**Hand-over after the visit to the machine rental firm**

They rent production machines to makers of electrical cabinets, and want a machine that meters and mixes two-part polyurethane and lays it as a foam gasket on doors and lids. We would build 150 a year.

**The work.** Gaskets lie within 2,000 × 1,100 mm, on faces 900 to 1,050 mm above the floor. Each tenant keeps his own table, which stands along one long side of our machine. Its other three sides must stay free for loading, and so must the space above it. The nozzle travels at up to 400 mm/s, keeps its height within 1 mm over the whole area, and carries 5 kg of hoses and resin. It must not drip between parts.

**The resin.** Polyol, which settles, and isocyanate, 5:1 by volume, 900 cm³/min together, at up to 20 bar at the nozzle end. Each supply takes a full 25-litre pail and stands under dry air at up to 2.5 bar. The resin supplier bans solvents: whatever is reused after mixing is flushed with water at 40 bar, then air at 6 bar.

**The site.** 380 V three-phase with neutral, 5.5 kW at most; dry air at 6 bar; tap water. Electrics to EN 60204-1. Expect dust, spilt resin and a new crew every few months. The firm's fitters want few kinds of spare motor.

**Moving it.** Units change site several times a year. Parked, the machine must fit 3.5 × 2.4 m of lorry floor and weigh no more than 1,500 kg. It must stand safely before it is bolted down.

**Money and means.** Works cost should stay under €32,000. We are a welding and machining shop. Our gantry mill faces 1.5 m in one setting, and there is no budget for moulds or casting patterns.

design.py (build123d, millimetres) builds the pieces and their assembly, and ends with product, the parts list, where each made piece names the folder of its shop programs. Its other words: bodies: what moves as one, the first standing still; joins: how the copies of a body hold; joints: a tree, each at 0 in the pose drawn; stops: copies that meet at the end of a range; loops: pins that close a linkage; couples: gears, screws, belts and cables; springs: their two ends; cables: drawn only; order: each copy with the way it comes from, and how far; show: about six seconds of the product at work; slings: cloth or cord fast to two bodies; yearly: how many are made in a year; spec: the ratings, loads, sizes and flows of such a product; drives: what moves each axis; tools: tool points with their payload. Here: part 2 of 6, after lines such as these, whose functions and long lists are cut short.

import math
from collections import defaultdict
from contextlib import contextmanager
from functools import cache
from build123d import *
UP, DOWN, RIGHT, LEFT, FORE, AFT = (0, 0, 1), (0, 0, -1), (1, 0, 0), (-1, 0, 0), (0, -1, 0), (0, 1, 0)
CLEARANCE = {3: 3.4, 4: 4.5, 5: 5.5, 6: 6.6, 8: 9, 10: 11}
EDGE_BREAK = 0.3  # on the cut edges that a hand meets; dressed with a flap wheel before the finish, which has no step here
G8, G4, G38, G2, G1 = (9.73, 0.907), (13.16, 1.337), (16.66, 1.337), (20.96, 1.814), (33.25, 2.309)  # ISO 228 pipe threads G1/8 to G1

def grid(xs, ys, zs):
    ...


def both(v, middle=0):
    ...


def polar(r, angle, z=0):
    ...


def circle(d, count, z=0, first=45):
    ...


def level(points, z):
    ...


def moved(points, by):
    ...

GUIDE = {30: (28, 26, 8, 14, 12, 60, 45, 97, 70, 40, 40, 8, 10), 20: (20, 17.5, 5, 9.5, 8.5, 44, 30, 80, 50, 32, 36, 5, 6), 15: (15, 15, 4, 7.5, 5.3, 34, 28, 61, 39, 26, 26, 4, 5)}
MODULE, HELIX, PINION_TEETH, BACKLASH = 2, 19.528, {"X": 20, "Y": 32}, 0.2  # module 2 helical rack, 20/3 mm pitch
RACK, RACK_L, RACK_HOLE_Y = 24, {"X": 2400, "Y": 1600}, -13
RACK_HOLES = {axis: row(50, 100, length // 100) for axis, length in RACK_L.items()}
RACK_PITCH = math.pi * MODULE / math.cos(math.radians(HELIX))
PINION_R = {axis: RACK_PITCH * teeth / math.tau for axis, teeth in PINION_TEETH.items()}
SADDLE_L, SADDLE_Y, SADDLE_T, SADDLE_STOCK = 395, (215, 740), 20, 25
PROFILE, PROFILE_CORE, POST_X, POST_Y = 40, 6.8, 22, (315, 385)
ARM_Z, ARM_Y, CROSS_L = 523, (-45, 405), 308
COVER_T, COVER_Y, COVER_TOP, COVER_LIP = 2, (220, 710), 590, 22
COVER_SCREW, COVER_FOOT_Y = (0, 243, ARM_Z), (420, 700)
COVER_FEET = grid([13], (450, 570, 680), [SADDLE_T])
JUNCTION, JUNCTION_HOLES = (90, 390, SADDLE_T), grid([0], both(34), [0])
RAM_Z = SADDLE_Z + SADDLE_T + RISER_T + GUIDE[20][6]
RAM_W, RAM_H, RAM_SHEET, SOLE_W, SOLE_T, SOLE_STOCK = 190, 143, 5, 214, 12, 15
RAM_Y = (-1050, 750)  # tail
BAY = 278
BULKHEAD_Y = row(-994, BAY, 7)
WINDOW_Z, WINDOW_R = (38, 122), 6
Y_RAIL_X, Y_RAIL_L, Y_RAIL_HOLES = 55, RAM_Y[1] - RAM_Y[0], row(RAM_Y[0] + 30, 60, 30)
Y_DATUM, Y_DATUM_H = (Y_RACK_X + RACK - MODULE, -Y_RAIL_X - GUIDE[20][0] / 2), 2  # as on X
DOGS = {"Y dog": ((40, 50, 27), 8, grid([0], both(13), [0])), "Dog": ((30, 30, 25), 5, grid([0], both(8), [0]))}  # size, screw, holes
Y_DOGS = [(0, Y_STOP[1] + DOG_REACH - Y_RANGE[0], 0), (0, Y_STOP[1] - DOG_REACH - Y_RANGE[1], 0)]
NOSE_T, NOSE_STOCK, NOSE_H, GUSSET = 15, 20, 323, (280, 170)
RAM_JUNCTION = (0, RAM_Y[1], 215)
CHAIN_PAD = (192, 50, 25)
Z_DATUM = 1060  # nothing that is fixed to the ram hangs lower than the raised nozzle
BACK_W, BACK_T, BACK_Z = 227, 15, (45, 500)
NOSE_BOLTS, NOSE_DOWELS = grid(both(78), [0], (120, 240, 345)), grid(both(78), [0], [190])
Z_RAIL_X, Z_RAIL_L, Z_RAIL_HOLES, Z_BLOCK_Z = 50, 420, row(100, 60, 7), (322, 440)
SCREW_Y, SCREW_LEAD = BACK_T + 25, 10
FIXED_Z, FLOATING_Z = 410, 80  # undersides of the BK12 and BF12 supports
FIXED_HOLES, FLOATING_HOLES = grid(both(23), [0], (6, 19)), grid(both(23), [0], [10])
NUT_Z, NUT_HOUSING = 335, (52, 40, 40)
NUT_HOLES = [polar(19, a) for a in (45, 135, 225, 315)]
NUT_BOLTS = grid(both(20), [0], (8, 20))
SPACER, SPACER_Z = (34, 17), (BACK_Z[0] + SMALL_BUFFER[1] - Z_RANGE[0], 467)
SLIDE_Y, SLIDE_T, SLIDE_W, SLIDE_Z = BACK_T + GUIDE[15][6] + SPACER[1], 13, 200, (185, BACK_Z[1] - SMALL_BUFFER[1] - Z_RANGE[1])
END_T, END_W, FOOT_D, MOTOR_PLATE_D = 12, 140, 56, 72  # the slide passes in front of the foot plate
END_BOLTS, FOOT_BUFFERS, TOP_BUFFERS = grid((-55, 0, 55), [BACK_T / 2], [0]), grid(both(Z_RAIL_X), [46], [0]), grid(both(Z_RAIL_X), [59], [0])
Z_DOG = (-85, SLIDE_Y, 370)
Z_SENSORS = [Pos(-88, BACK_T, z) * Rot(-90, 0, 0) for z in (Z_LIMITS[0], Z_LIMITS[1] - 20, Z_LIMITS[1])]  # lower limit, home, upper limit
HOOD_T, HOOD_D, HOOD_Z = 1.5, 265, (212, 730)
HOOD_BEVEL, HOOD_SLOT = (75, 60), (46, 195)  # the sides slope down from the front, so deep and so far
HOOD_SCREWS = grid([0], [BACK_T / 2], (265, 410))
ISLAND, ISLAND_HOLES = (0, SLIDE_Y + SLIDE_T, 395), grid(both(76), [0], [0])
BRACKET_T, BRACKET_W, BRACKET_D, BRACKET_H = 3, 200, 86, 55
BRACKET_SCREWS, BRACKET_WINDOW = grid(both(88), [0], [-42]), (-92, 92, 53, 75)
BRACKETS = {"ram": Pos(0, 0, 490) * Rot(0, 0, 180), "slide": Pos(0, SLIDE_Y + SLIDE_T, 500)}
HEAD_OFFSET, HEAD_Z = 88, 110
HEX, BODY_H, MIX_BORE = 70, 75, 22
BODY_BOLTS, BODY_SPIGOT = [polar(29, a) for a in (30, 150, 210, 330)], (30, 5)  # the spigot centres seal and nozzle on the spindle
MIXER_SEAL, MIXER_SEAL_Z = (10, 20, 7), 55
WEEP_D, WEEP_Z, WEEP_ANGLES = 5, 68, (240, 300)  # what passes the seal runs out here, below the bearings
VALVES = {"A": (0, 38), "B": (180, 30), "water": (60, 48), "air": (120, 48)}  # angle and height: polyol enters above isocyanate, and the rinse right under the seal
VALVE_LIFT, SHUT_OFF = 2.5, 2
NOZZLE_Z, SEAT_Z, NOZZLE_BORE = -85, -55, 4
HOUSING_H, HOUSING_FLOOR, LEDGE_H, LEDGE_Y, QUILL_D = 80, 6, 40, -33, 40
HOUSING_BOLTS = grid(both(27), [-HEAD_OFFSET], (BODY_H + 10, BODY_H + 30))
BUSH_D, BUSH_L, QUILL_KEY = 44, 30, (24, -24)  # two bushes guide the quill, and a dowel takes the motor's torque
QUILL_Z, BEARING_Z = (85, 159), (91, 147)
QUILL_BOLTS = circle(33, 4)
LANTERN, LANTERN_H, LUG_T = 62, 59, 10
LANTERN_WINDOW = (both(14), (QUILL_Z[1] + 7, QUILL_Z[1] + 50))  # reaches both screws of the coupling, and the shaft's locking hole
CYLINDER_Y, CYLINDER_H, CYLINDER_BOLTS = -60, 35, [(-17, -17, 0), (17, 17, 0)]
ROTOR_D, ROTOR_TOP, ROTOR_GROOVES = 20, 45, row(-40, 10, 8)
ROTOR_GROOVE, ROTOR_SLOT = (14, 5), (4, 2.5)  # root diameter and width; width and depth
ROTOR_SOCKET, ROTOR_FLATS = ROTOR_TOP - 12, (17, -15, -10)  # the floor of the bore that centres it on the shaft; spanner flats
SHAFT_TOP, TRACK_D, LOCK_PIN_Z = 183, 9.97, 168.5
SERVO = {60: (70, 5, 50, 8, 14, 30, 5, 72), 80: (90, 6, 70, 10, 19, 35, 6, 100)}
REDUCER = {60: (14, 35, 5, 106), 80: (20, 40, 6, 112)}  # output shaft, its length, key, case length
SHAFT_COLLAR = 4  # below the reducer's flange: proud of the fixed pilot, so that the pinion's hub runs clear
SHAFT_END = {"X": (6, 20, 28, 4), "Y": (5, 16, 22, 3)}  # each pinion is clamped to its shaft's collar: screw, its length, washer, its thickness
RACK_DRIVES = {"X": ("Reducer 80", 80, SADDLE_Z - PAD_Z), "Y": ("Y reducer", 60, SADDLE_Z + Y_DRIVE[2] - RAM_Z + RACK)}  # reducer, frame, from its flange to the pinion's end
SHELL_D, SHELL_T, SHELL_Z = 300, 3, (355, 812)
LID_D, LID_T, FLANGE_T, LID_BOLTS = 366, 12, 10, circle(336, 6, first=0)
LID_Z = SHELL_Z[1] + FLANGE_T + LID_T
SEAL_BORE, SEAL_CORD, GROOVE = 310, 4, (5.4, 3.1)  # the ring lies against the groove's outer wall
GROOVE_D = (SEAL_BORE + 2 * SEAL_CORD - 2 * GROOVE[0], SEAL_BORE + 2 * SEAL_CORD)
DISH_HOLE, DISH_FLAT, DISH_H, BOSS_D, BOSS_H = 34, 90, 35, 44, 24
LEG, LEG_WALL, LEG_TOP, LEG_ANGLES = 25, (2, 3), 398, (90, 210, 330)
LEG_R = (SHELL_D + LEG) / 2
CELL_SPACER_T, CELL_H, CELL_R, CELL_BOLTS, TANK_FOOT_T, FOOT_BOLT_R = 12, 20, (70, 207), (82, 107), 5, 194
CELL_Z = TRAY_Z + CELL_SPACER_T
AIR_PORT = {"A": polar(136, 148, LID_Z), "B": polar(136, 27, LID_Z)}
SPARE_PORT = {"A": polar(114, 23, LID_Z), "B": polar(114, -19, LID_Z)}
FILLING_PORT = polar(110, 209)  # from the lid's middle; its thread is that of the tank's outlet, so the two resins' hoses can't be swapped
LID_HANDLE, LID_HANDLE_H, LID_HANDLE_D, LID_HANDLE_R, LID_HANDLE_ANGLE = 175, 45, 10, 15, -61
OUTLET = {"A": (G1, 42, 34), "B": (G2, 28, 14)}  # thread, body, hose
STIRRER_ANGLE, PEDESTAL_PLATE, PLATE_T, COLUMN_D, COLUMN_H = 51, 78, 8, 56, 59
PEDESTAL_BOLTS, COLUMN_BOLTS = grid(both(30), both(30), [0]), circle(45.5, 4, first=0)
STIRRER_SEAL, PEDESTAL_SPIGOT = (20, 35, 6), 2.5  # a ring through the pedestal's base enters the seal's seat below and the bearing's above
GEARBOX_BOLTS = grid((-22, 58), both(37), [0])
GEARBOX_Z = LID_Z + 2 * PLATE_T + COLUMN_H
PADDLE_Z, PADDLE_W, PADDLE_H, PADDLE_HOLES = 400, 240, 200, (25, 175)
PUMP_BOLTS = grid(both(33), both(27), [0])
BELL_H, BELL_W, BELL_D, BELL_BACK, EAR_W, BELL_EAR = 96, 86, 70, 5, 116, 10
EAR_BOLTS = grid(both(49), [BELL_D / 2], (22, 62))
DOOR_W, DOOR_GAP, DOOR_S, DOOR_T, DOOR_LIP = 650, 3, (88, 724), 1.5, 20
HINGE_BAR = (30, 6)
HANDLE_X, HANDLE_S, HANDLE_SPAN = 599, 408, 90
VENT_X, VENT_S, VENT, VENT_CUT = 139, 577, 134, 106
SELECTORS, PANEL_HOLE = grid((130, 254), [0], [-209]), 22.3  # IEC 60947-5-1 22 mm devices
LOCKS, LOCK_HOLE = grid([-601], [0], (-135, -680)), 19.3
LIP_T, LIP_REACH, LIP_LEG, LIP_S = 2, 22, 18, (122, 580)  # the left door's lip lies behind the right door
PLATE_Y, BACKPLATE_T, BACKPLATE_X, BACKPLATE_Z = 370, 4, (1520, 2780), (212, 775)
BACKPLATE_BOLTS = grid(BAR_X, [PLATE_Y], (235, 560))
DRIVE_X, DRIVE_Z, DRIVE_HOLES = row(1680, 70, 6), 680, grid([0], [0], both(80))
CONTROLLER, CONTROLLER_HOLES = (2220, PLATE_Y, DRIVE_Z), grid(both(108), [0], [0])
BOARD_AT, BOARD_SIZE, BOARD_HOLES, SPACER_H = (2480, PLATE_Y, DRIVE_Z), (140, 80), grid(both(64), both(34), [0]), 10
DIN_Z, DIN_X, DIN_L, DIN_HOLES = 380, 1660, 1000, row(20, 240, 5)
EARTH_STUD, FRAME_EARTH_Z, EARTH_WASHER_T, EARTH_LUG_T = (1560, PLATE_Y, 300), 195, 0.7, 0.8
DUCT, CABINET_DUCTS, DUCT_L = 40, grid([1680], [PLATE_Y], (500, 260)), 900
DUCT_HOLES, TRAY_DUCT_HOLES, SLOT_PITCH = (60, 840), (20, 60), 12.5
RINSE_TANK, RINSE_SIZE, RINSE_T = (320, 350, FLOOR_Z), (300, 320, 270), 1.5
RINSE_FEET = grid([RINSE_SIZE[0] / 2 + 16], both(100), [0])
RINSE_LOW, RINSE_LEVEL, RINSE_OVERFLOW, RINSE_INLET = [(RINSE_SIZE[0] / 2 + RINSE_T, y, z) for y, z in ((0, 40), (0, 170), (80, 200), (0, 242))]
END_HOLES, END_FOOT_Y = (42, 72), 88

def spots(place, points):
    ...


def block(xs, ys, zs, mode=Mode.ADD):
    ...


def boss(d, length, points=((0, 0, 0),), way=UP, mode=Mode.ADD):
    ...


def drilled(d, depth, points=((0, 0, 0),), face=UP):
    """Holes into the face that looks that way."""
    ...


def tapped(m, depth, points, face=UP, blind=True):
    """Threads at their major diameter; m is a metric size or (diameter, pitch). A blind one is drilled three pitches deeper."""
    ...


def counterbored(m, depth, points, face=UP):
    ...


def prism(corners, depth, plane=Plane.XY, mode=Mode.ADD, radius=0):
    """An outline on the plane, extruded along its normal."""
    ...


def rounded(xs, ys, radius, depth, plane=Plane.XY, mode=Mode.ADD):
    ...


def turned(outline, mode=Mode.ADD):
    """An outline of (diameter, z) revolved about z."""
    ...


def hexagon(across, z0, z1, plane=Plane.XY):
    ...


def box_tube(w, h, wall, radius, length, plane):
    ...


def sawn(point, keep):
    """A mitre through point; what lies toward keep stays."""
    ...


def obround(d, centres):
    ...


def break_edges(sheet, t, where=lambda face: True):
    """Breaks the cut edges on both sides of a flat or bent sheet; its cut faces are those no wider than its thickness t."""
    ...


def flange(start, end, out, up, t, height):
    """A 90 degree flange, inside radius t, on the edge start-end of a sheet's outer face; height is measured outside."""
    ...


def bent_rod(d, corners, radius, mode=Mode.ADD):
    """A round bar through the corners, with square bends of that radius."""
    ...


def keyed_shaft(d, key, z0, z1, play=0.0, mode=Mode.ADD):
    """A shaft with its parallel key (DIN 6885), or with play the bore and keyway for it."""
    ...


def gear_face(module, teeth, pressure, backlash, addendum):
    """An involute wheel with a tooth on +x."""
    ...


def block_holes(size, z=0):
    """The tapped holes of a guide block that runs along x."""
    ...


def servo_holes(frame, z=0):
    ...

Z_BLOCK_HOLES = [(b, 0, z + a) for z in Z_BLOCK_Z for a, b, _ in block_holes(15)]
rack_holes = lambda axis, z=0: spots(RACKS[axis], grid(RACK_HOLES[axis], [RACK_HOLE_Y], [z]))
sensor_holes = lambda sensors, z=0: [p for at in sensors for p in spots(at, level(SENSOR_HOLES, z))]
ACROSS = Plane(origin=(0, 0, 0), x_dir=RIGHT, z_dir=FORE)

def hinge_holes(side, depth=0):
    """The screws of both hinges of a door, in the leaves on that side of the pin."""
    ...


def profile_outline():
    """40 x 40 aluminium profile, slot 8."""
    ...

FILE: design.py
def profile(length, tapped_ends=(), cross_holes=(), free_end=False):
    with BuildPart() as bar:
        prism(profile_outline(), length)
        if free_end:
            chamfer(bar.faces().sort_by(Axis.Z)[-1].edges(), EDGE_BREAK)
        drilled(PROFILE_CORE, length, face=DOWN)
        for z, face in tapped_ends:
            tapped(8, 24, [(0, 0, z)], face, blind=False)
        for z, face in cross_holes:
            drilled(CLEARANCE[8], PROFILE, [Vector(0, 0, z) + Vector(face) * PROFILE / 2], face)
    return bar.part


POST_L, ARM_L = ARM_Z - PROFILE / 2 - SADDLE_T, ARM_Y[1] - ARM_Y[0]
ARM_HOLES = [(PROFILE / 2, LEFT), *[(y - ARM_Y[0], FORE) for y in POST_Y]]


@cache
def make_chain_post():
    return profile(POST_L, [(0, DOWN), (POST_L, UP)])


@cache
def make_chain_arm():
    return profile(ARM_L, cross_holes=ARM_HOLES)


@cache
def make_chain_cross():
    return profile(CROSS_L, [(0, DOWN)], free_end=True)


def cover_edges():
    """The flat of the carriage cover, and its flanges: edge, and the way out."""
    (y0, y1), z0, k = (COVER_Y[0] + 2 * COVER_T, COVER_Y[1] - 2 * COVER_T), SADDLE_T + 2 * COVER_T, ARM_Z - PROFILE / 2 - 2
    return (y0, y1), (z0, COVER_TOP), [((0, y0, z0), (0, y0, k), FORE), ((0, y1, z0), (0, y1, COVER_TOP), AFT), ((0, COVER_FOOT_Y[0], z0), (0, COVER_FOOT_Y[1], z0), DOWN)]


@cache
def make_carriage_cover(broken=True):
    ys, zs, flanges = cover_edges()
    with BuildPart() as cover:
        block((0, COVER_T), ys, zs)
        for start, end, out in flanges:
            flange(start, end, out, RIGHT, COVER_T, COVER_LIP)
        if broken:
            break_edges(cover, COVER_T, lambda face: face.center().Z > COVER_SCREW[2] or face.normal_at().X > 0.9)  # its top end and the flanges' lips
        drilled(CLEARANCE[5], COVER_T, [COVER_SCREW], LEFT)
        drilled(CLEARANCE[5], COVER_T, COVER_FEET, DOWN)
    return cover.part


# ======================================================================== ram

WEB_H = RAM_H - SOLE_T - RAM_SHEET


@cache
def make_ram_sole():
    with BuildPart() as sole:
        block(both(SOLE_W / 2), RAM_Y, (0, SOLE_T))
        break_edges(sole, SOLE_T)
        block(Y_DATUM, RAM_Y, (-Y_DATUM_H, 0))
        tapped(5, SOLE_T, grid(both(Y_RAIL_X), Y_RAIL_HOLES, [0]), DOWN, blind=False)
        tapped(8, SOLE_T, [p for at in Y_DOGS for p in moved(DOGS["Y dog"][2], at)], DOWN, blind=False)
        tapped(6, SOLE_T, rack_holes("Y"), DOWN, blind=False)
    return sole.part


def truss_windows(y, low, high):
    """The three triangles of the bay that starts at y."""
    return [[(y + 13, high), (y + 13, low - 6), (y + 113, high)], [(y + 38, low), (y + BAY - 38, low), (y + BAY / 2, high + 2)], [(y + BAY - 113, high), (y + BAY - 13, low - 6), (y + BAY - 13, high)]]


@cache
def make_ram_side():
    with BuildPart() as side:
        block((0, RAM_SHEET), RAM_Y, (SOLE_T, SOLE_T + WEB_H))
        for y in BULKHEAD_Y[:-1]:
            for window in truss_windows(y, *WINDOW_Z):
                prism(window, RAM_SHEET, Plane.YZ, Mode.SUBTRACT, WINDOW_R)
        break_edges(side, RAM_SHEET)
    return side.part


@cache
def make_ram_top():
    with BuildPart() as top:
        block(both(RAM_W / 2), RAM_Y, (0, RAM_SHEET))
        for y in BULKHEAD_Y[:4]:
            for window in truss_windows(y, -55, 55):
                prism([(b, a) for a, b in window], RAM_SHEET, Plane.XY, Mode.SUBTRACT, WINDOW_R)
        break_edges(top, RAM_SHEET)
    return top.part


@cache
def make_bulkhead():
    half = RAM_W / 2 - RAM_SHEET
    with BuildPart() as web:
        block(both(half), both(RAM_SHEET / 2), (0, WEB_H))
        for window in ([(-half + 15, WEB_H - 18), (-half + 15, 22), (-18, WEB_H - 18)], [(-half + 30, 18), (half - 30, 18), (0, WEB_H - 26)], [(18, WEB_H - 18), (half - 15, 22), (half - 15, WEB_H - 18)]):
            prism(window, RAM_SHEET, ACROSS.offset(-RAM_SHEET / 2), Mode.SUBTRACT, WINDOW_R)
    return web.part


@cache
def make_nose_plate():
    on = lambda points: moved(points, (0, NOSE_T, Z_DATUM - RAM_Z))
    with BuildPart() as plate:
        block(both(SOLE_W / 2), (0, NOSE_T), (0, NOSE_H))
        break_edges(plate, NOSE_T)
        tapped(8, NOSE_T, on(NOSE_BOLTS), AFT, blind=False)
        drilled(6, NOSE_T, on(NOSE_DOWELS), AFT)
        tapped(4, NOSE_T, [(0, 0, RAM_JUNCTION[2] + y) for _, y, _ in JUNCTION_HOLES], FORE, blind=False)
    return plate.part


@cache
def make_gusset():
    with BuildPart() as gusset:
        prism([(0, 0), (0, GUSSET[1]), (-15, GUSSET[1]), (-GUSSET[0], 15), (-GUSSET[0], 0)], RAM_SHEET, Plane.YZ)
    return gusset.part


@cache
def make_chain_pad():
    length, w, h = CHAIN_PAD
    with BuildPart() as bar:
        Box(length, w, h)
        tapped(5, 10, grid(both(END_FOOT_Y), [0], [h / 2]))
    return bar.part


# ======================================================================== Z unit

def on_back(points, by=(0, 0, 0)):
    return [(x, BACK_T, z) for x, _, z in moved(points, by)]


def on_slide(points, by=(0, 0, 0), back=False):
    return [(x, SLIDE_Y + SLIDE_T * (not back), z) for x, _, z in moved(points, by)]


Z_RAIL_POINTS = grid(both(Z_RAIL_X), [BACK_T], Z_RAIL_HOLES)
SLIDE_BLOCK_HOLES = [p for x in both(Z_RAIL_X) for p in on_slide(Z_BLOCK_HOLES, (x, 0, 0))]
Z_DOG_HOLES = [(Z_DOG[0], SLIDE_Y, Z_DOG[2] + y) for _, y, _ in DOGS["Dog"][2]]


@cache
def make_z_back_plate():
    with BuildPart() as plate:
        block(both(BACK_W / 2), (0, BACK_T), BACK_Z)
        counterbored(8, BACK_T, on_back(NOSE_BOLTS), AFT)
        drilled(6, BACK_T, on_back(NOSE_DOWELS), AFT)
        tapped(4, BACK_T, Z_RAIL_POINTS, AFT, blind=False)
        tapped(5, BACK_T, on_back(FIXED_HOLES, (0, 0, FIXED_Z)) + on_back(FLOATING_HOLES, (0, 0, FLOATING_Z)) + on_back(spots(BRACKETS["ram"], BRACKET_SCREWS)), AFT, blind=False)
        tapped(3, 8, sensor_holes(Z_SENSORS), AFT)
        for z, face in zip(BACK_Z, (DOWN, UP)):
            tapped(5, 14, level(END_BOLTS, z), face)
        for x, face in zip(both(BACK_W / 2), (LEFT, RIGHT)):
            tapped(4, 11, moved(HOOD_SCREWS, (x, 0, 0)), face)
    return plate.part


@cache
def make_z_motor_plate():
    with BuildPart() as plate:
        rounded(both(END_W / 2), (0, MOTOR_PLATE_D), 4, END_T)
        drilled(SERVO[60][2], END_T, [(0, SCREW_Y, END_T)])
        tapped(5, END_T, moved(servo_holes(60, END_T), (0, SCREW_Y, 0)), blind=False)
        counterbored(5, END_T, level(END_BOLTS, END_T))
        tapped(6, END_T, level(TOP_BUFFERS, END_T), blind=False)
    return plate.part


@cache
def make_z_foot_plate():
    with BuildPart() as plate:
        rounded(both(END_W / 2), (0, FOOT_D), 4, END_T, Plane.XY.offset(-END_T))
        counterbored(5, END_T, level(END_BOLTS, -END_T), DOWN)
        tapped(6, END_T, FOOT_BUFFERS, blind=False)
    return plate.part


@cache
def make_z_spacer():
    with BuildPart() as bar:
        block(both(SPACER[0] / 2), (0, SPACER[1]), SPACER_Z)
        drilled(CLEARANCE[4], SPACER[1], Z_BLOCK_HOLES, FORE)
    return bar.part


@cache
def make_nut_housing():
    w, d, h = NUT_HOUSING
    with BuildPart() as housing:
        block(both(w / 2), both(d / 2), (0, h))
        drilled(28, h, [(0, 0, h)])  # body of the 16 x 10 ball nut
        tapped(5, 11, level(NUT_HOLES, h))
        tapped(5, 11, moved(NUT_BOLTS, (0, d / 2, 0)), AFT)
    return housing.part


@cache
def make_z_slide():
    with BuildPart() as plate:
        block(both(SLIDE_W / 2), (SLIDE_Y, SLIDE_Y + SLIDE_T), SLIDE_Z)
        counterbored(4, SLIDE_T, SLIDE_BLOCK_HOLES, AFT)
        counterbored(5, SLIDE_T, on_slide(NUT_BOLTS, (0, 0, NUT_Z)), AFT)
        counterbored(6, SLIDE_T, on_slide(HOUSING_BOLTS, (0, 0, HEAD_Z), back=True), FORE)
        tapped(5, SLIDE_T, on_slide(Z_DOG_HOLES + spots(BRACKETS["slide"], BRACKET_SCREWS)), AFT, blind=False)
        tapped(4, SLIDE_T, on_slide(ISLAND_HOLES, ISLAND), AFT, blind=False)
    return plate.part


@cache
def make_hose_bracket():
    """Its leg lies on y = 0, and the top of its shelf on z = 0."""
    t, w = BRACKET_T, BRACKET_W / 2
    with BuildPart() as bracket:
        block(both(w), (2 * t, BRACKET_D), (-t, 0))
        flange((-w, 2 * t, 0), (w, 2 * t, 0), FORE, DOWN, t, BRACKET_H)
        rounded(BRACKET_WINDOW[:2], BRACKET_WINDOW[2:], 6, t, Plane.XY.offset(-t), Mode.SUBTRACT)
        drilled(CLEARANCE[5], t, BRACKET_SCREWS, FORE)
    return bracket.part


@cache
def make_hood_side():
    (z0, z1), (depth, drop), (slot, slot_top) = HOOD_Z, HOOD_BEVEL, HOOD_SLOT
    with BuildPart() as sheet:
        prism([(0, z0 - drop), (HOOD_D - depth, z0 - drop), (HOOD_D, z0), (HOOD_D, z1), (0, z1)], HOOD_T, Plane.YZ)
        rounded(both(slot / 2, SLIDE_Y + SLIDE_T + HEAD_OFFSET), (0, slot_top), 10, HOOD_T, Plane.YZ, Mode.SUBTRACT)
        break_edges(sheet, HOOD_T)
        drilled(CLEARANCE[4], HOOD_T, HOOD_SCREWS, LEFT)
    return sheet.part


@cache
def make_hood_front(broken=True):
    top = HOOD_Z[1] - 2 * HOOD_T
    with BuildPart() as sheet:
        block(both(BACK_W / 2), (HOOD_D - HOOD_T, HOOD_D), (HOOD_Z[0], top))
        flange((-BACK_W / 2, HOOD_D, top), (BACK_W / 2, HOOD_D, top), UP, FORE, HOOD_T, HOOD_D)
        if broken:
            break_edges(sheet, HOOD_T)
    return sheet.part


# ======================================================================== mixing head

CHAMBER_THREAD, GLAND_THREAD, CAP_THREAD = (32, 1.5), (12, 1), (28, 1.5)
CHAMBER_NOSE, CHAMBER_GROOVE, CHAMBER_NECK = (28, 21), (25.6, 16, 18.2), (29.6, -0.5, 2.5)  # the nose bottoms in the body, and its O-ring keeps the thread dry
CHAMBER_COLLAR, CHAMBER_FLATS = (38, -13), (34, -13, -3)
PORT, PORT_NOSE, PORT_CHAMFER, VALVE_SCREWS = (13, 19), 10, 14.4, grid(both(22), [0], [0])  # a valve's seat in the body: diameter and depth, then the bore for its nose
VALVE_AT = {name: Rot(0, 0, angle) * Pos(HEX / 2, 0, z) * Rot(0, 90, 0) for name, (angle, z) in VALVES.items()}  # a valve's -x looks up
point_of = lambda big, small: (big - small) / 2 / math.tan(math.radians(59))  # the height of a drill's cone between two diameters


@cache
def make_mixing_body():
    (spigot, h), (nose, end), (_, seat, width), (port, depth) = BODY_SPIGOT, CHAMBER_NOSE, MIXER_SEAL, PORT
    core, top = CHAMBER_THREAD[0] - CHAMBER_THREAD[1], BODY_H + h
    with BuildPart() as body:
        hexagon(HEX, 0, BODY_H)
        turned([(0, BODY_H), (spigot - 0.03, BODY_H), (spigot - 0.03, top - 0.5), (spigot - 1, top), (0, top)])
        turned([(0, 0), (core, 0), (core, 13), (nose, 15), (nose, end), (MIX_BORE, end), (MIX_BORE, MIXER_SEAL_Z - 1.5), (seat, MIXER_SEAL_Z), (seat, MIXER_SEAL_Z + width), (12, MIXER_SEAL_Z + width), (12, top), (0, top)], Mode.SUBTRACT)
        tapped(CHAMBER_THREAD, 10, [(0, 0, 0)], DOWN, blind=False)
        counterbored(6, BODY_H, BODY_BOLTS, DOWN)
        for angle in WEEP_ANGLES:
            drilled(WEEP_D, HEX / 2 - 3, [polar(HEX / 2, angle, WEEP_Z)], polar(1, angle))
        for name, at in VALVE_AT.items():
            outline = [(0, 0), (PORT_CHAMFER, 0), (port, (port - PORT_CHAMFER) / 2), (port, -depth), (PORT_NOSE, -depth - point_of(port, PORT_NOSE)), (PORT_NOSE, -28), (0, -28)]
            add(at * Solid.revolve(Face(Wire.make_polygon([(a / 2, 0, z) for a, z in outline])), 360, Axis.Z), mode=Mode.SUBTRACT)
            tapped(4, 9, spots(at, VALVE_SCREWS), polar(1, VALVES[name][0]))
    return body.part


CONE_H = point_of(MIX_BORE, NOZZLE_BORE)


@cache
def make_mixing_chamber():
    (nose, end), (root, g0, g1), (neck, n0, n1), (collar, low), thread = CHAMBER_NOSE, CHAMBER_GROOVE, CHAMBER_NECK, CHAMBER_COLLAR, CHAMBER_THREAD[0]
    fit = nose - 0.05
    with BuildPart() as chamber:
        turned([(NOZZLE_BORE, NOZZLE_Z), (6, NOZZLE_Z), (9, NOZZLE_Z + 3), (9, SEAT_Z - 9), (28, SEAT_Z + 1), (28, low), (collar, low), (collar, n0), (neck, n0), (neck, n1), (thread, n1), (thread, 8), (thread - 2, 9), (fit, 9),
                (fit, g0), (root, g0), (root, g1), (fit, g1), (fit, end - 0.5), (fit - 1, end), (MIX_BORE, end), (MIX_BORE, SEAT_Z + CONE_H), (NOZZLE_BORE, SEAT_Z)])
        for side in (-1, 1):
            block(both(collar), (side * CHAMBER_FLATS[0] / 2, side * collar), CHAMBER_FLATS[1:], Mode.SUBTRACT)  # spanner flats
    return chamber.part


ROTOR_SEAT = [(d, SEAT_Z + SHUT_OFF + point_of(d, NOZZLE_BORE)) for d in (2, 7)]  # hardened, and ground to the chamber's cone, on which it lies with its face
ROTOR_TIP, ROTOR_CONE = ROTOR_SEAT[0][1], ROTOR_SEAT[1][1] + (ROTOR_D - ROTOR_SEAT[1][0]) / 2


@cache
def make_mixing_rotor():
    with BuildPart() as rotor:
        turned([(0, ROTOR_TIP), *ROTOR_SEAT, (ROTOR_D, ROTOR_CONE), (ROTOR_D, ROTOR_TOP), (0, ROTOR_TOP)])
        root, width = ROTOR_GROOVE
        for z in ROTOR_GROOVES:
            turned([(root, z), (MIX_BORE, z), (MIX_BORE, z + width), (root, z + width)], Mode.SUBTRACT)
        for side in (-1, 1):
            block(both(ROTOR_SLOT[0] / 2), (side * (ROTOR_D / 2 - ROTOR_SLOT[1]), side * MIX_BORE), (ROTOR_TIP, ROTOR_TOP), Mode.SUBTRACT)
            block(both(MIX_BORE), (side * ROTOR_FLATS[0] / 2, side * MIX_BORE), ROTOR_FLATS[1:], Mode.SUBTRACT)
        drilled(10, ROTOR_TOP - ROTOR_SOCKET, [(0, 0, ROTOR_TOP)])
        tapped(6, 12, [(0, 0, ROTOR_SOCKET)])
    return rotor.part


TRACK_Z = (ROTOR_SOCKET + 2, BEARING_Z[0] - 1)  # a 15 degree cone leads the seal's lip on to it


@cache
def make_mixer_shaft():
    (low, high), z = BEARING_Z, ROTOR_SOCKET
    with BuildPart() as shaft:
        turned([(0, z - 10), (4.6, z - 10), (6, z - 9.3), (6, z - 2), (4.6, z - 2), (4.6, z), (8.9, z), (TRACK_D, TRACK_Z[0]), (TRACK_D, TRACK_Z[1]), (10, TRACK_Z[1]), (10, low + 8),
                (13, low + 8), (13, high), (10, high), (10, SHAFT_TOP - 0.5), (9, SHAFT_TOP), (0, SHAFT_TOP)])
        drilled(3, 10, [(0, 5, LOCK_PIN_Z)], AFT)  # a pin here holds it while the rotor is undone
    return shaft.part


@cache
def make_quill():
    z0, z1 = QUILL_Z
    d = QUILL_D - 0.04
    with BuildPart() as quill:
        turned([(22, z0), (d - 2, z0), (d, z0 + 1), (d, z1), (27, z1), (26, z1 - 0.5), (26, BEARING_Z[0]), (22, BEARING_Z[0])])  # two 6000 bearings
        tapped(4, 10, level(QUILL_BOLTS, z1))
    return quill.part


@cache
def make_head_housing():
    corner, top = HEX / math.sqrt(3), BODY_H + HOUSING_H
    with BuildPart() as housing:
        prism([(-HEX / 2, -HEAD_OFFSET), (HEX / 2, -HEAD_OFFSET), (HEX / 2, corner / 2), (0, corner), (-HEX / 2, corner / 2)], HOUSING_H, Plane.XY.offset(BODY_H))
        block(both(HEX), (-HEAD_OFFSET, LEDGE_Y), (BODY_H + LEDGE_H, top), Mode.SUBTRACT)
        drilled(BUSH_D, HOUSING_H - HOUSING_FLOOR, [(0, 0, top)])
        drilled(BODY_SPIGOT[0], HOUSING_FLOOR, [(0, 0, BODY_H)], DOWN)
        drilled(6, 10, [(*QUILL_KEY, top)])
        drilled(5.8, 12, [(*QUILL_KEY, top)])
        tapped(6, 14, level(BODY_BOLTS, BODY_H), DOWN)
        tapped(5, 12, moved(CYLINDER_BOLTS, (0, CYLINDER_Y, BODY_H + LEDGE_H)))
        tapped(6, 17, HOUSING_BOLTS, FORE)
    return housing.part


@cache
def make_lantern():
    z0, z1 = QUILL_Z[1], QUILL_Z[1] + LANTERN_H
    with BuildPart() as lantern:
        rounded(both(LANTERN / 2), (CYLINDER_Y - 14, LANTERN / 2), 4, LANTERN_H, Plane.XY.offset(z0))
        block(both(LANTERN), (CYLINDER_Y - 14, -LANTERN / 2), (z0 + LUG_T, z1), Mode.SUBTRACT)
        boss(25.9, z0 - BEARING_Z[1] - 8.15, [(0, 0, z0)], DOWN)  # holds the upper bearing's outer ring, with 0.15 of float
        drilled(22, LANTERN_H + 10, [(0, 0, z1)])
        drilled(44, LANTERN_H - LUG_T + 3, [(0, 0, z1)])
        drilled(SERVO[60][2], 4, [(0, 0, z1)])
        drilled(CLEARANCE[4], LUG_T, level(QUILL_BOLTS, z0), DOWN)
        drilled(CLEARANCE[6], LUG_T, [(0, CYLINDER_Y, z0)], DOWN)
        tapped(5, 11, servo_holes(60, z1))
        drilled(6.1, 10, [(*QUILL_KEY, z0)], DOWN)
        rounded(*LANTERN_WINDOW, 4.5, LANTERN / 2 - 12, ACROSS.offset(-LANTERN / 2), Mode.SUBTRACT)
    return lantern.part


VALVE_TIP, VALVE_SEAT, VALVE_SHANK, VALVE_TOP, VALVE_D, VALVE_BORE = MIX_BORE / 2 - HEX / 2, -23, -16.2, 84, 36, 8
VALVE_FLANGE, VALVE_FLANGE_W = (52, 5), 38  # two screws clock it
VALVE_PORT, VALVE_AIR, VALVE_WEEP = (-16, 0, 19), (-17, 0, 55.5), (VALVE_D / 2, 0, 41)  # the weep hole lies between the fluid's seal and the air's
GUIDE_RING_Z, SEAL_D, SEAL_Z, GLAND_TOP = 22.5, 9.5, (25.5, 31), 39  # the room of the needle's guide ring and its 3 x 4 O-ring
STEM_D, STEM_Z, STEM_GROOVE = 13, (42.5, 52), (9.8, 44, 46.8)  # the bore of the piston's stem; where the stem begins and that bore ends; root diameter, and both flanks
PISTON_Z, PISTON_GROOVE, NEEDLE_TOP = (60, 68), (20.8, 62, 65.4), 51

@cache
def make_valve_body():
    nose, shank, (flange_d, t), floor = PORT_NOSE - 0.1, PORT[0] - 0.1, VALVE_FLANGE, PISTON_Z[0] - 1
    with BuildPart() as body:
        turned([(2, VALVE_TIP), (nose - 0.6, VALVE_TIP), (nose, VALVE_TIP + 0.3), (nose, VALVE_SHANK), (shank, VALVE_SHANK), (shank, 0), (flange_d, 0), (flange_d, t), (VALVE_D, t), (VALVE_D, VALVE_TOP),
                (26.5, VALVE_TOP), (26.5, floor + 11.3), (25, floor + 10), (25, floor), (18, floor), (18, STEM_Z[1]), (STEM_D + 1.4, STEM_Z[1]), (STEM_D, STEM_Z[1] - 1.2), (STEM_D, GLAND_TOP), (11, GLAND_TOP), (11, SEAL_Z[1]),
                (SEAL_D, SEAL_Z[1]), (SEAL_D, GUIDE_RING_Z), (VALVE_BORE, GUIDE_RING_Z), (VALVE_BORE, VALVE_SEAT + point_of(VALVE_BORE, 2)), (2, VALVE_SEAT)])
        tapped(CAP_THREAD, 11, [(0, 0, VALVE_TOP)], blind=False)
        tapped(GLAND_THREAD, 6, [(0, 0, GLAND_TOP)], blind=False)
        for side in (-1, 1):
            block(both(flange_d), (side * VALVE_FLANGE_W / 2, side * flange_d), (0, t), Mode.SUBTRACT)
        drilled(CLEARANCE[4], t, VALVE_SCREWS, DOWN)
        drilled(3, 13, [VALVE_WEEP], RIGHT)
        for point, face_d in ((VALVE_PORT, 20), (VALVE_AIR, 10)):
            boss(face_d, 2, [point], LEFT, Mode.SUBTRACT)  # spot face for the fitting
        drilled(3, 13, [VALVE_PORT], LEFT)
        tapped((8, 1), 6.5, [VALVE_PORT], LEFT, blind=False)
        drilled(7, 8.5, [VALVE_PORT], LEFT)
        drilled(4.2, 9, [VALVE_AIR], LEFT)
        tapped(5, 6, [VALVE_AIR], LEFT, blind=False)
    return body.part


GLAND_PINS = grid(both(3.6), [0], [GLAND_TOP])


@cache
def make_seal_gland():
    z0, z1 = SEAL_Z[1], GLAND_TOP
    with BuildPart() as gland:
        turned([(3.1, z0), (10.8, z0), (10.8, z0 + 2.5), (12, z0 + 3.1), (12, z1), (3.1, z1)])
        drilled(2, 3, GLAND_PINS)  # for a pin spanner
    return gland.part


@cache
def make_valve_needle():
    """Its pintle fills the outlet and ends flush with the mixing bore, so that every stroke clears it."""
    with BuildPart() as needle:
        turned([(0, VALVE_TIP), (1.9, VALVE_TIP), (1.9, VALVE_SEAT - 0.05), (3, VALVE_SEAT + 0.5), (3, NEEDLE_TOP - 0.5), (2.4, NEEDLE_TOP), (0, NEEDLE_TOP)])
    return needle.part


@cache
def make_valve_piston():
    (z0, z1), stem = PISTON_Z, STEM_D - 0.1
    groove = lambda d, root, a, b: [(d, a), (root, a), (root, b), (d, b)]
    with BuildPart() as piston:
        turned([(0, STEM_Z[0]), (stem - 0.6, STEM_Z[0]), (stem, STEM_Z[0] + 0.3), *groove(stem, *STEM_GROOVE), (stem, z0), (24.3, z0), (24.9, z0 + 0.3), *groove(24.9, *PISTON_GROOVE), (24.9, z1), (0, z1)])  # for 9.5 x 2 and 20 x 2.5 O-rings
        tapped(3, 10, [(0, 0, STEM_Z[0])], DOWN)
    return piston.part


SPRING_TOP, CAP_TOP = VALVE_TOP + 4, VALVE_TOP + 11


@cache
def make_valve_cap():
    z = VALVE_TOP
    with BuildPart() as cap:
        turned([(15, z - 9.5), (26, z - 9.5), (28, z - 8.5), (28, z - 2.5), (25.8, z - 2.5), (25.8, z), (VALVE_D, z), (VALVE_D, CAP_TOP - 1), (VALVE_D - 2, CAP_TOP), (5, CAP_TOP), (5, SPRING_TOP), (15, SPRING_TOP)])
        drilled(2.5, CAP_TOP - z + 9.5, grid(both(10), [0], [CAP_TOP]))  # vents, which take a pin spanner
    return cap.part


SPRING_D, SPRING_WIRE, SPRING_COILS, SPRING_FREE = 14, 2, 5, 25.6  # 16 N/mm: 90 N shut, 130 N open; the air gives 215 N


@cache
def make_valve_spring():
    with BuildPart() as spring:
        boss(SPRING_D, SPRING_TOP - PISTON_Z[1])
        drilled(SPRING_D - 2 * SPRING_WIRE, SPRING_TOP - PISTON_Z[1], face=DOWN)
    return spring.part


# ======================================================================== tanks and stirrer

@cache
def make_tank_shell():
    with BuildPart() as shell:
        boss(SHELL_D, SHELL_Z[1] - SHELL_Z[0])
        chamfer(shell.edges().sort_by(Axis.Z)[0], EDGE_BREAK)
        drilled(SHELL_D - 2 * SHELL_T, SHELL_Z[1] - SHELL_Z[0], face=DOWN)
    return shell.part


DISH_R = SHELL_D / 2 - SHELL_T - 0.05
DISH_SLOPE = math.atan2(DISH_H, DISH_R - DISH_FLAT / 2)


@cache
def make_tank_bottom():
    """A shallow cone that drains to the outlet; z = 0 is the inside of its flat."""
    t, s, c = SHELL_T, math.sin(DISH_SLOPE), math.cos(DISH_SLOPE)
    with BuildPart() as dish:
        turned([(DISH_HOLE, 0), (DISH_FLAT, 0), (2 * (DISH_R - t * s), DISH_H - t * s * s / c), (2 * DISH_R, DISH_H - t * s * s / c - t * c), (DISH_FLAT + 2 * t * math.tan(DISH_SLOPE / 2), -t), (DISH_HOLE, -t)])
    return dish.part


@cache
def make_outlet_boss():
    with BuildPart() as socket:
        turned([(G1[0], 0), (BOSS_D - 2, 0), (BOSS_D, 1), (BOSS_D, BOSS_H), (G1[0], BOSS_H)])  # G1
    return socket.part


@cache
def make_tank_flange():
    with BuildPart() as ring:
        boss(LID_D, FLANGE_T)
        break_edges(ring, FLANGE_T)
        drilled(SHELL_D - 2 * SHELL_T, FLANGE_T, face=DOWN)
        a, b = GROOVE_D
        turned([(a, FLANGE_T), (a, FLANGE_T - GROOVE[1]), (b, FLANGE_T - GROOVE[1]), (b, FLANGE_T)], Mode.SUBTRACT)
        tapped(10, FLANGE_T, level(LID_BOLTS, FLANGE_T), blind=False)
    return ring.part


def lid(tank):
    with BuildPart() as plate:
        boss(LID_D, LID_T, way=DOWN)
        break_edges(plate, LID_T)
        drilled(CLEARANCE[10], LID_T, LID_BOLTS)
        tapped(G4, LID_T, level([AIR_PORT[tank], SPARE_PORT[tank]], 0), blind=False)
        tapped(OUTLET[tank][0], LID_T, [FILLING_PORT], blind=False)
        if tank == "A":
            drilled(26, LID_T)
            drilled(STIRRER_SEAL[1], STIRRER_SEAL[2] + PEDESTAL_SPIGOT)  # seat of the pressure seal
            bolts = spots(Rot(0, 0, STIRRER_ANGLE), PEDESTAL_BOLTS)
            tapped(5, 6.5, bolts, blind=False)
            drilled(4.2, 8, bolts)  # flat-bottomed, so that the lid stays tight
        else:
            drilled(LID_HANDLE_D, 3, circle(LID_HANDLE, 2, first=LID_HANDLE_ANGLE))
    return plate.part


@cache
def make_lid_a():
    return lid("A")


@cache
def make_lid_b():
    return lid("B")


@cache
def make_lid_handle():
    with BuildPart() as handle:
        bent_rod(LID_HANDLE_D, [(x, 0, z) for x, z in zip((*[-LID_HANDLE / 2] * 2, *[LID_HANDLE / 2] * 2), (0, LID_HANDLE_H, LID_HANDLE_H, 0))], LID_HANDLE_R)
    return handle.part


LEG_Z = CELL_Z + CELL_H + TANK_FOOT_T


@cache
def make_tank_leg():
    with BuildPart() as leg:
        box_tube(LEG, LEG, *LEG_WALL, LEG_TOP - LEG_Z + LEG, Plane.XY)
        sawn((0, 0, LEG_TOP - LEG_Z), (-1, 0, -1))
    return leg.part


@cache
def make_leg_cap():
    with BuildPart() as cap:
        rounded((-16, 16), both(LEG / 2 - 1), 2, 2)
    return cap.part


@cache
def make_tank_foot():
    with BuildPart() as foot:
        rounded((LEG_R - 18, FOOT_BOLT_R + 14), both(20), 3, TANK_FOOT_T)
        drilled(CLEARANCE[8], TANK_FOOT_T, [(FOOT_BOLT_R, 0, 0)], DOWN)
    return foot.part


@cache
def make_cell_spacer():
    with BuildPart() as spacer:
        rounded((CELL_R[0] - 4, CELL_BOLTS[1] + 11), both(18), 3, CELL_SPACER_T)
        tapped(6, CELL_SPACER_T, grid(CELL_BOLTS, [0], [0]), DOWN, blind=False)
    return spacer.part


@cache
def make_pedestal_base():
    with BuildPart() as plate:
        rounded(both(PEDESTAL_PLATE / 2), both(PEDESTAL_PLATE / 2), 4, PLATE_T)
        drilled(STIRRER_SEAL[1], PLATE_T, face=DOWN)
        drilled(CLEARANCE[5], PLATE_T, PEDESTAL_BOLTS, DOWN)
        drilled(10, 1, level(PEDESTAL_BOLTS, PLATE_T))
        counterbored(4, PLATE_T, COLUMN_BOLTS, DOWN)
    return plate.part


CENTRING_BORE = 28


@cache
def make_centring_ring():
    d, z0, z1 = STIRRER_SEAL[1] - 0.04, -PEDESTAL_SPIGOT, PLATE_T + PEDESTAL_SPIGOT
    with BuildPart() as ring:
        turned([(CENTRING_BORE, z0), (d - 1, z0), (d, z0 + 0.5), (d, z1 - 0.5), (d - 1, z1), (CENTRING_BORE, z1)])
    return ring.part


@cache
def make_pedestal():
    h = COLUMN_H
    with BuildPart() as column:
        turned([(36, 0), (COLUMN_D, 0), (COLUMN_D, h), (36, h), (35, h - 0.5), (35, h - 10), (31, h - 10), (31, 10 + PEDESTAL_SPIGOT), (35, 10 + PEDESTAL_SPIGOT), (35, 0.5)])  # two 6003 bearings
        tapped(4, 11, COLUMN_BOLTS, DOWN)
        tapped(4, 11, level(COLUMN_BOLTS, h))
    return column.part


@cache
def make_pedestal_top():
    with BuildPart() as plate:
        rounded((-36, 68), both(45), 6, PLATE_T)
        drilled(31, PLATE_T, face=DOWN)
        counterbored(4, PLATE_T, level(COLUMN_BOLTS, PLATE_T))
        tapped(6, PLATE_T, GEARBOX_BOLTS, DOWN, blind=False)
    return plate.part


STIRRER_SHOULDER, STIRRER_TOP = LID_Z + PLATE_T + PEDESTAL_SPIGOT - PADDLE_Z, GEARBOX_Z + 70 - PADDLE_Z
CLIP_Z = STIRRER_SHOULDER - PEDESTAL_SPIGOT + COLUMN_H
STIRRER_TRACK = (19.9, STIRRER_SHOULDER - 28, STIRRER_SHOULDER - 3)  # ground for the seal, with a 15 degree lead-in above it
KEY_Z, KEY_L, KEY_FLOOR, CLIP_W, STIRRER_FLAT = STIRRER_TOP - 30, 40, 5.5, 1.35, 7


@cache
def make_stirrer_shaft():
    track, low, high = STIRRER_TRACK
    with BuildPart() as shaft:
        turned([(0, 0), (18, 0), (20, 1), (20, low), (track, low), (track, high), (18.4, STIRRER_SHOULDER), (17, STIRRER_SHOULDER),
                (17, CLIP_Z), (12, CLIP_Z), (12, CLIP_Z + CLIP_W), (17, CLIP_Z + CLIP_W), (17, STIRRER_TOP - 0.5), (16, STIRRER_TOP), (0, STIRRER_TOP)])
        block((STIRRER_FLAT, 11), both(11), (0, PADDLE_H), Mode.SUBTRACT)
        extrude(Pos(KEY_FLOOR, 0, KEY_Z) * Rot(0, 90, 0) * obround(5, KEY_L - 5), 4, dir=RIGHT, mode=Mode.SUBTRACT)
        tapped(6, 17, grid([STIRRER_FLAT], [0], PADDLE_HOLES), RIGHT, blind=False)
    return shaft.part


@cache
def make_paddle():
    half = PADDLE_W / 2
    with BuildPart() as paddle:
        prism([(-half, PADDLE_H), (-half, -15), (-40, -35), (40, -35), (half, -15), (half, PADDLE_H)], 3, Plane.YZ, radius=8)
        for side in (-1, 1):
            rounded(sorted((side * 18, side * (half - 28))), (20, PADDLE_H - 30), 10, 3, Plane.YZ, Mode.SUBTRACT)
        drilled(CLEARANCE[6], 3, grid([0], [0], PADDLE_HOLES), LEFT)
    return paddle.part


# ======================================================================== pumps, rinse tank, cabinet

@cache
def make_pump_bracket():
    w, d, ear = BELL_W / 2, BELL_D / 2, EAR_W / 2
    with BuildPart() as bracket:
        prism([(-w, -d), (w, -d), (w, d - BELL_EAR), (ear, d - BELL_EAR), (ear, d), (-ear, d), (-ear, d - BELL_EAR), (-w, d - BELL_EAR)], BELL_H)
        rounded(both(w - 5.5), (14, BELL_H - 12), 8.5, BELL_D - BELL_BACK, ACROSS.offset(BELL_BACK - d), Mode.SUBTRACT)
        drilled(SERVO[60][2], 12, [(0, 0, BELL_H)])
        drilled(CLEARANCE[5], 12, servo_holes(60, BELL_H))
        drilled(36, 14, face=DOWN)  # pilot of the pump's gland
        drilled(7, 14, servo_holes(60), DOWN)  # lets the key reach the reducer's screws
        tapped(5, 14, PUMP_BOLTS, DOWN, blind=False)
        drilled(CLEARANCE[6], BELL_EAR, EAR_BOLTS, AFT)
    return bracket.part


@cache
def make_rinse_tank():
    (w, d, h), k = RINSE_SIZE, 2 * RINSE_T
    with BuildPart() as trough:
        block(both(w / 2), both(d / 2 - k), (0, RINSE_T))
        for side in (-1, 1):
            flange((-w / 2, side * (d / 2 - k), 0), (w / 2, side * (d / 2 - k), 0), (0, side, 0), UP, RINSE_T, h)
    return trough.part


def rinse_end(*ports):
    (w, d, h), k = RINSE_SIZE, 2 * RINSE_T
    with BuildPart() as end:
        block((w / 2, w / 2 + RINSE_T), both(d / 2), (k, h))
        flange((w / 2, -d / 2, k), (w / 2, d / 2, k), DOWN, RIGHT, RINSE_T, 28)
        drilled(CLEARANCE[6], RINSE_T, RINSE_FEET, DOWN)
        for hole, point in ports:
            drilled(hole, RINSE_T, [point], RIGHT)
    return end.part


@cache
def make_rinse_end():
    return rinse_end((16.2, RINSE_LOW), (16.2, RINSE_LEVEL))


@cache
def make_rinse_inlet_end():
    return rinse_end((16.2, RINSE_LOW), (16.2, RINSE_INLET), (32.3, RINSE_OVERFLOW))


def tray_edges(xs, ys, point):
    """The four flanges of a folded tray: edge and way out. point(a, b) places a corner of its flat."""
    (a0, a1), (b0, b1) = xs, ys
    way = lambda a, b: tuple(Vector(point(a, b)) - Vector(point(0, 0)))
    return [(point(a0, b0), point(a1, b0), way(0, -1)), (point(a0, b1), point(a1, b1), way(0, 1)), (point(a0, b0), point(a0, b1), way(-1, 0)), (point(a1, b0), point(a1, b1), way(1, 0))]


RINSE_LID = (both(RINSE_SIZE[0] / 2 + RINSE_T), both(RINSE_SIZE[1] / 2))
RINSE_LID_EDGES, RINSE_LID_LIP = tray_edges(*RINSE_LID, lambda a, b: (a, b, RINSE_T)), 16


@cache
def make_rinse_lid():
    with BuildPart() as cover:
        block(*RINSE_LID, (0, RINSE_T))
        for start, end, out in RINSE_LID_EDGES:
            flange(start, end, out, DOWN, RINSE_T, RINSE_LID_LIP)
        drilled(CLEARANCE[4], RINSE_T, grid(both(HANDLE_SPAN / 2), [0], [0]), DOWN)
    return cover.part


def door_flat(side):
    k = 2 * DOOR_T
    return sorted((side * (DOOR_GAP + k), side * (DOOR_GAP + DOOR_W - k))), (-DOOR_S[1] + k, -DOOR_S[0] - k)


def door_edges(side):
    return tray_edges(*door_flat(side), lambda a, b: (a, 0, b))


def handle_holes(side, depth=0):
    return grid([side * HANDLE_X], [depth], both(HANDLE_SPAN / 2, -HANDLE_S))


def door(side):
    xs, zs = door_flat(side)
    with BuildPart() as leaf:
        block(xs, (0, DOOR_T), zs)
        for start, end, out in door_edges(side):
            flange(start, end, out, AFT, DOOR_T, DOOR_LIP)
        drilled(CLEARANCE[5], DOOR_T, hinge_holes(side), FORE)
        drilled(CLEARANCE[4], DOOR_T, handle_holes(side), FORE)
        block(both(VENT_CUT / 2, side * VENT_X), (0, DOOR_T), both(VENT_CUT / 2, -VENT_S), Mode.SUBTRACT)
        drilled(*((PANEL_HOLE, DOOR_T, SELECTORS) if side > 0 else (LOCK_HOLE, DOOR_T, LOCKS)), FORE)
    return leaf.part


@cache
def make_left_door():
    return door(1)


@cache
def make_right_door():
    return door(-1)


@cache
def make_door_lip():
    edge, back, (top, bottom) = DOOR_GAP + DOOR_W, DOOR_LIP + 2 * LIP_T, LIP_S
    root = edge - DOOR_T + LIP_T
    with BuildPart() as lip:
        block((root, edge + LIP_REACH), (back - LIP_T, back), (-bottom, -top))
        flange((root, back, -bottom), (root, back, -top), LEFT, FORE, LIP_T, LIP_LEG)
    return lip.part


HINGE_BAR_S = (DOOR_S[0] + 8, DOOR_S[1] - 8)


@cache
def make_hinge_bar():
    with BuildPart() as bar:
        block(both(HINGE_BAR[0] / 2), (0, HINGE_BAR[1]), [-s for s in HINGE_BAR_S])
        tapped(5, HINGE_BAR[1], hinge_holes(0), FORE, blind=False)
    return bar.part


DRIVE_POINTS = [p for x in DRIVE_X for p in moved(DRIVE_HOLES, (x, PLATE_Y, DRIVE_Z))]
BOARD = Pos(BOARD_AT) * Rot(90, 0, 0)
DIN_POINTS = grid([DIN_X + x for x in DIN_HOLES], [PLATE_Y], [DIN_Z])
CABINET_DUCT_POINTS = [p for at in CABINET_DUCTS for p in moved(grid(DUCT_HOLES, [0], [0]), at)]


@cache
def make_backplate():
    on = lambda points: moved(points, (-BACKPLATE_X[0], -PLATE_Y, -BACKPLATE_Z[0]))
    with BuildPart() as plate:
        block((0, BACKPLATE_X[1] - BACKPLATE_X[0]), (0, BACKPLATE_T), (0, BACKPLATE_Z[1] - BACKPLATE_Z[0]))
        drilled(CLEARANCE[8], BACKPLATE_T, on(BACKPLATE_BOLTS), FORE)
        tapped(4, BACKPLATE_T, on(DRIVE_POINTS + moved(CONTROLLER_HOLES, CONTROLLER) + DIN_POINTS + CABINET_DUCT_POINTS), FORE, blind=False)
        tapped(3, BACKPLATE_T, on(spots(BOARD, BOARD_HOLES)), FORE, blind=False)
        drilled(CLEARANCE[6], BACKPLATE_T, on([EARTH_STUD]), FORE)
    return plate.part


BOARD_T = 1.6


@cache
def make_valve_board():
    with BuildPart() as board:
        block(both(BOARD_SIZE[0] / 2), both(BOARD_SIZE[1] / 2), (0, BOARD_T))
        drilled(3.2, BOARD_T, BOARD_HOLES, DOWN)
    return board.part


# ======================================================================== standard parts

CAP_HEAD = {3: (5.5, 2.5), 4: (7, 3), 5: (8.5, 4), 6: (10, 5), 8: (13, 6), 10: (16, 8)}  # ISO 4762: head, key
BUTTON_HEAD = {4: (7.6, 2.2, 2.5), 5: (9.5, 2.75, 3)}  # ISO 7380
HEXAGON = {4: (7, 3.2), 5: (8, 4.7), 6: (10, 5.2), 8: (13, 6.8), 16: (24, 14.8)}  # ISO 4032


def shank(d, length):
    return [(0, -length), (d - 1.2, -length), (d, 0.6 - length), (d, 0)]


def socket(key, top, depth):
    prism([polar(key / math.sqrt(3), 60 * k)[:2] for k in range(6)], depth, Plane.XY.offset(top - depth), Mode.SUBTRACT)


@cache
def make_cap_screw(d, length):
    head, key = CAP_HEAD[d]
    with BuildPart() as screw:
        turned([*shank(d, length), (head, 0), (head, 0.9 * d), (head - 0.15 * d, d), (0, d)])
        socket(key, d, 0.55 * d)
    return screw.part


@cache
def make_button_screw(d, length):
    head, h, key = BUTTON_HEAD[d]
    with BuildPart() as screw:
        turned([*shank(d, length), (head, 0), (head, 0.15 * h), (0.85 * head, 0.5 * h), (0.42 * head, h), (0, h)])
        socket(key, h, 0.6 * h)
    return screw.part


@cache
def make_hex_screw(d, length):
    with BuildPart() as screw:
        turned([*shank(d, length), (0, 0)])
        hexagon(HEXAGON[d][0], 0, {8: 5.3, 16: 10}[d])
    return screw.part


@cache
def make_set_screw(d, length):
    with BuildPart() as screw:
        turned([*shank(d, length), (0, 0)])
        socket(d / 2, 0, 3)
    return screw.part


@cache
def make_nut(d):
    with BuildPart() as nut:
        hexagon(HEXAGON[d][0], 0, HEXAGON[d][1])
        drilled(d, HEXAGON[d][1], face=DOWN)
    return nut.part


@cache
def make_ring(bore, outside, width):
    """Washers, packings and bushes."""
    with BuildPart() as ring:
        boss(outside, width)
        drilled(bore, width, face=DOWN)
    return ring.part


@cache
def make_bearing_ring(bore, outside, width, inner):
    """One ring of a ball bearing; the outer one carries the row of balls as a bead."""
    split_d, middle = round(0.68 * bore + 0.32 * outside) + 0.1 * (not inner), width / 2
    race = [(split_d, 0), (split_d, middle - 2), (split_d - 2, middle), (split_d, middle + 2), (split_d, width)]
    with BuildPart() as ring:
        turned([*race, *[(bore if inner else outside, z) for z in (width, 0)]])
    return ring.part


@cache
def make_dowel():
    with BuildPart() as pin:
        turned([(0, 0), (4.8, 0), (6, 0.6), (6, 19.4), (4.8, 20), (0, 20)])
    return pin.part


@cache
def make_o_ring(bore, cord):
    with BuildPart() as ring:
        Torus((bore + cord) / 2, cord / 2)
    return ring.part


@cache
def make_lip_seal(bore, outside, width):
    """Rubber-covered: it is 0.25 over its seat."""
    with BuildPart() as seal:
        turned([(outside + 0.25, 0), (outside + 0.25, width), (bore + 2, width), (bore - 0.4, 2.5), (bore - 0.4, 1.5), (bore + 3, 0.5), (bore + 4, width - 2), (outside - 3, width - 2), (outside - 3, 0)])
    return seal.part


@cache
def make_e_clip():
    with BuildPart() as clip:
        boss(23, 1.3)
        drilled(12, 1.3, face=DOWN)
        block((-12, 0), both(5.2), (0, 1.3), Mode.SUBTRACT)
    return clip.part


@cache
def make_key():
    with BuildPart() as key:
        extrude(Rot(0, 90, 0) * obround(5, KEY_L - 5), 5, dir=RIGHT)
    return key.part


@cache
def make_t_nut():
    """Slot 8, M5; z = 0 is the profile's face, x runs along the slot."""
    with BuildPart() as nut:
        prism([(-6.5, -4.3), (-3.9, -4.3), (-3.9, -2), (3.9, -2), (3.9, -4.3), (6.5, -4.3), (6.5, -8), (4, -10), (-4, -10), (-6.5, -8)], 18, Plane.YZ.offset(-9))
        drilled(5, 10)
    return nut.part


@cache
def make_profile_cap():
    with BuildPart() as cap:
        rounded(both(PROFILE / 2), both(PROFILE / 2), 2, 3, Plane.XY.offset(-3))
        boss(PROFILE_CORE + 0.04, 10)  # a peg with crush ribs
    return cap.part


@cache
def make_buffer(d, h, stud):
    with BuildPart() as buffer:
        turned([*shank(stud, stud + 3), (d, 0), (d, h - 3), (d - 6, h), (0, h)])
    return buffer.part


@cache
def make_board_spacer():
    with BuildPart() as spacer:
        hexagon(5.5, 0, SPACER_H)
        boss(3, 5, way=DOWN)
        drilled(3, 7, [(0, 0, SPACER_H)])
    return spacer.part


# ======================================================================== guides and drives

def rail_section(size, play=0.0):
    w, h = GUIDE[size][0] / 2 + play, GUIDE[size][1] + play
    side = [(w, 0), (w, 0.3 * h), (w - 0.11 * size, 0.42 * h), (w - 0.11 * size, 0.58 * h), (w, 0.72 * h), (w, h - 0.07 * size), (w - 0.07 * size, h)]
    return side + [(-y, z) for y, z in side[::-1]]


@cache
def make_rail(size, length, holes):
    _, h, screw, bore, depth = GUIDE[size][:5]
    with BuildPart() as rail:
        prism(rail_section(size), length, Plane.YZ)
        drilled(CLEARANCE[screw], h, grid(holes, [0], [h]))
        drilled(bore, depth, grid(holes, [0], [h]))
    return rail.part


@cache
def make_guide_block(size):
    w, h, length, body, _, _, thread, depth = GUIDE[size][5:]
    with BuildPart() as carriage:
        block(both(body / 2), both(w / 2), (size / 5, h))
        block(both(length / 2), both(w / 2 - 1), (size / 5 + 0.5, h - 1))  # end caps and wipers, on Y with metal scrapers
        prism(rail_section(size, 0.03), length, Plane.YZ.offset(-length / 2), Mode.SUBTRACT)
        drilled(thread, depth, block_holes(size, h))
    return carriage.part


@cache
def make_rack(axis):
    """y = 0 is the pitch line; the teeth point to +y."""
    slope, shear = math.tan(math.radians(20)) / math.cos(math.radians(HELIX)), math.tan(math.radians(HELIX))
    half = lambda y: RACK_PITCH / 4 + y * slope
    gaps = [(k * RACK_PITCH + shear * RACK / 2 + side * half(y), y) for k in range(-2, round(RACK_L[axis] / RACK_PITCH) + 3) for side, y in ((-1, MODULE), (-1, -1.25 * MODULE), (1, -1.25 * MODULE), (1, MODULE))]
    with BuildPart() as rack:
        add(Solid.extrude(Face(Wire.make_polygon([(gaps[0][0], MODULE - RACK), *gaps, (gaps[-1][0], MODULE - RACK)])), (-shear * RACK, 0, RACK)))
        block((0, RACK_L[axis]), both(RACK), (0, RACK), Mode.INTERSECT)
        drilled(CLEARANCE[6], RACK, grid(RACK_HOLES[axis], [RACK_HOLE_Y], [RACK]))
        drilled(11, 7, grid(RACK_HOLES[axis], [RACK_HOLE_Y], [RACK]))
    return rack.part


PINION_HUB = 34
PINION_W = 22  # the teeth run in the middle of the rack, clear of the face that it is screwed to


@cache
def make_pinion(axis):
    """Its hub reaches up to the collar of the reducer's shaft."""
    _, frame, drop = RACK_DRIVES[axis]
    shaft, _, key, _ = REDUCER[frame]
    start, twist = (0, 0, (RACK - PINION_W) / 2), -math.degrees(PINION_W * math.tan(math.radians(HELIX)) / PINION_R[axis])
    face = gear_face(RACK_PITCH / math.pi, PINION_TEETH[axis], math.atan(math.tan(math.radians(20)) / math.cos(math.radians(HELIX))), BACKLASH, MODULE)
    with BuildPart() as pinion:
        add(Solid.extrude_linear_with_rotation(Pos(start) * Rot(0, 0, -twist / 2) * face, start, (0, 0, PINION_W), twist))
        boss(PINION_HUB, drop - SHAFT_COLLAR)
        keyed_shaft(shaft, key, 0, drop, 0.3, Mode.SUBTRACT)
    return pinion.part


@cache
def make_end_washer(axis):
    screw, _, across, t = SHAFT_END[axis]
    return make_ring(CLEARANCE[screw], across, t)
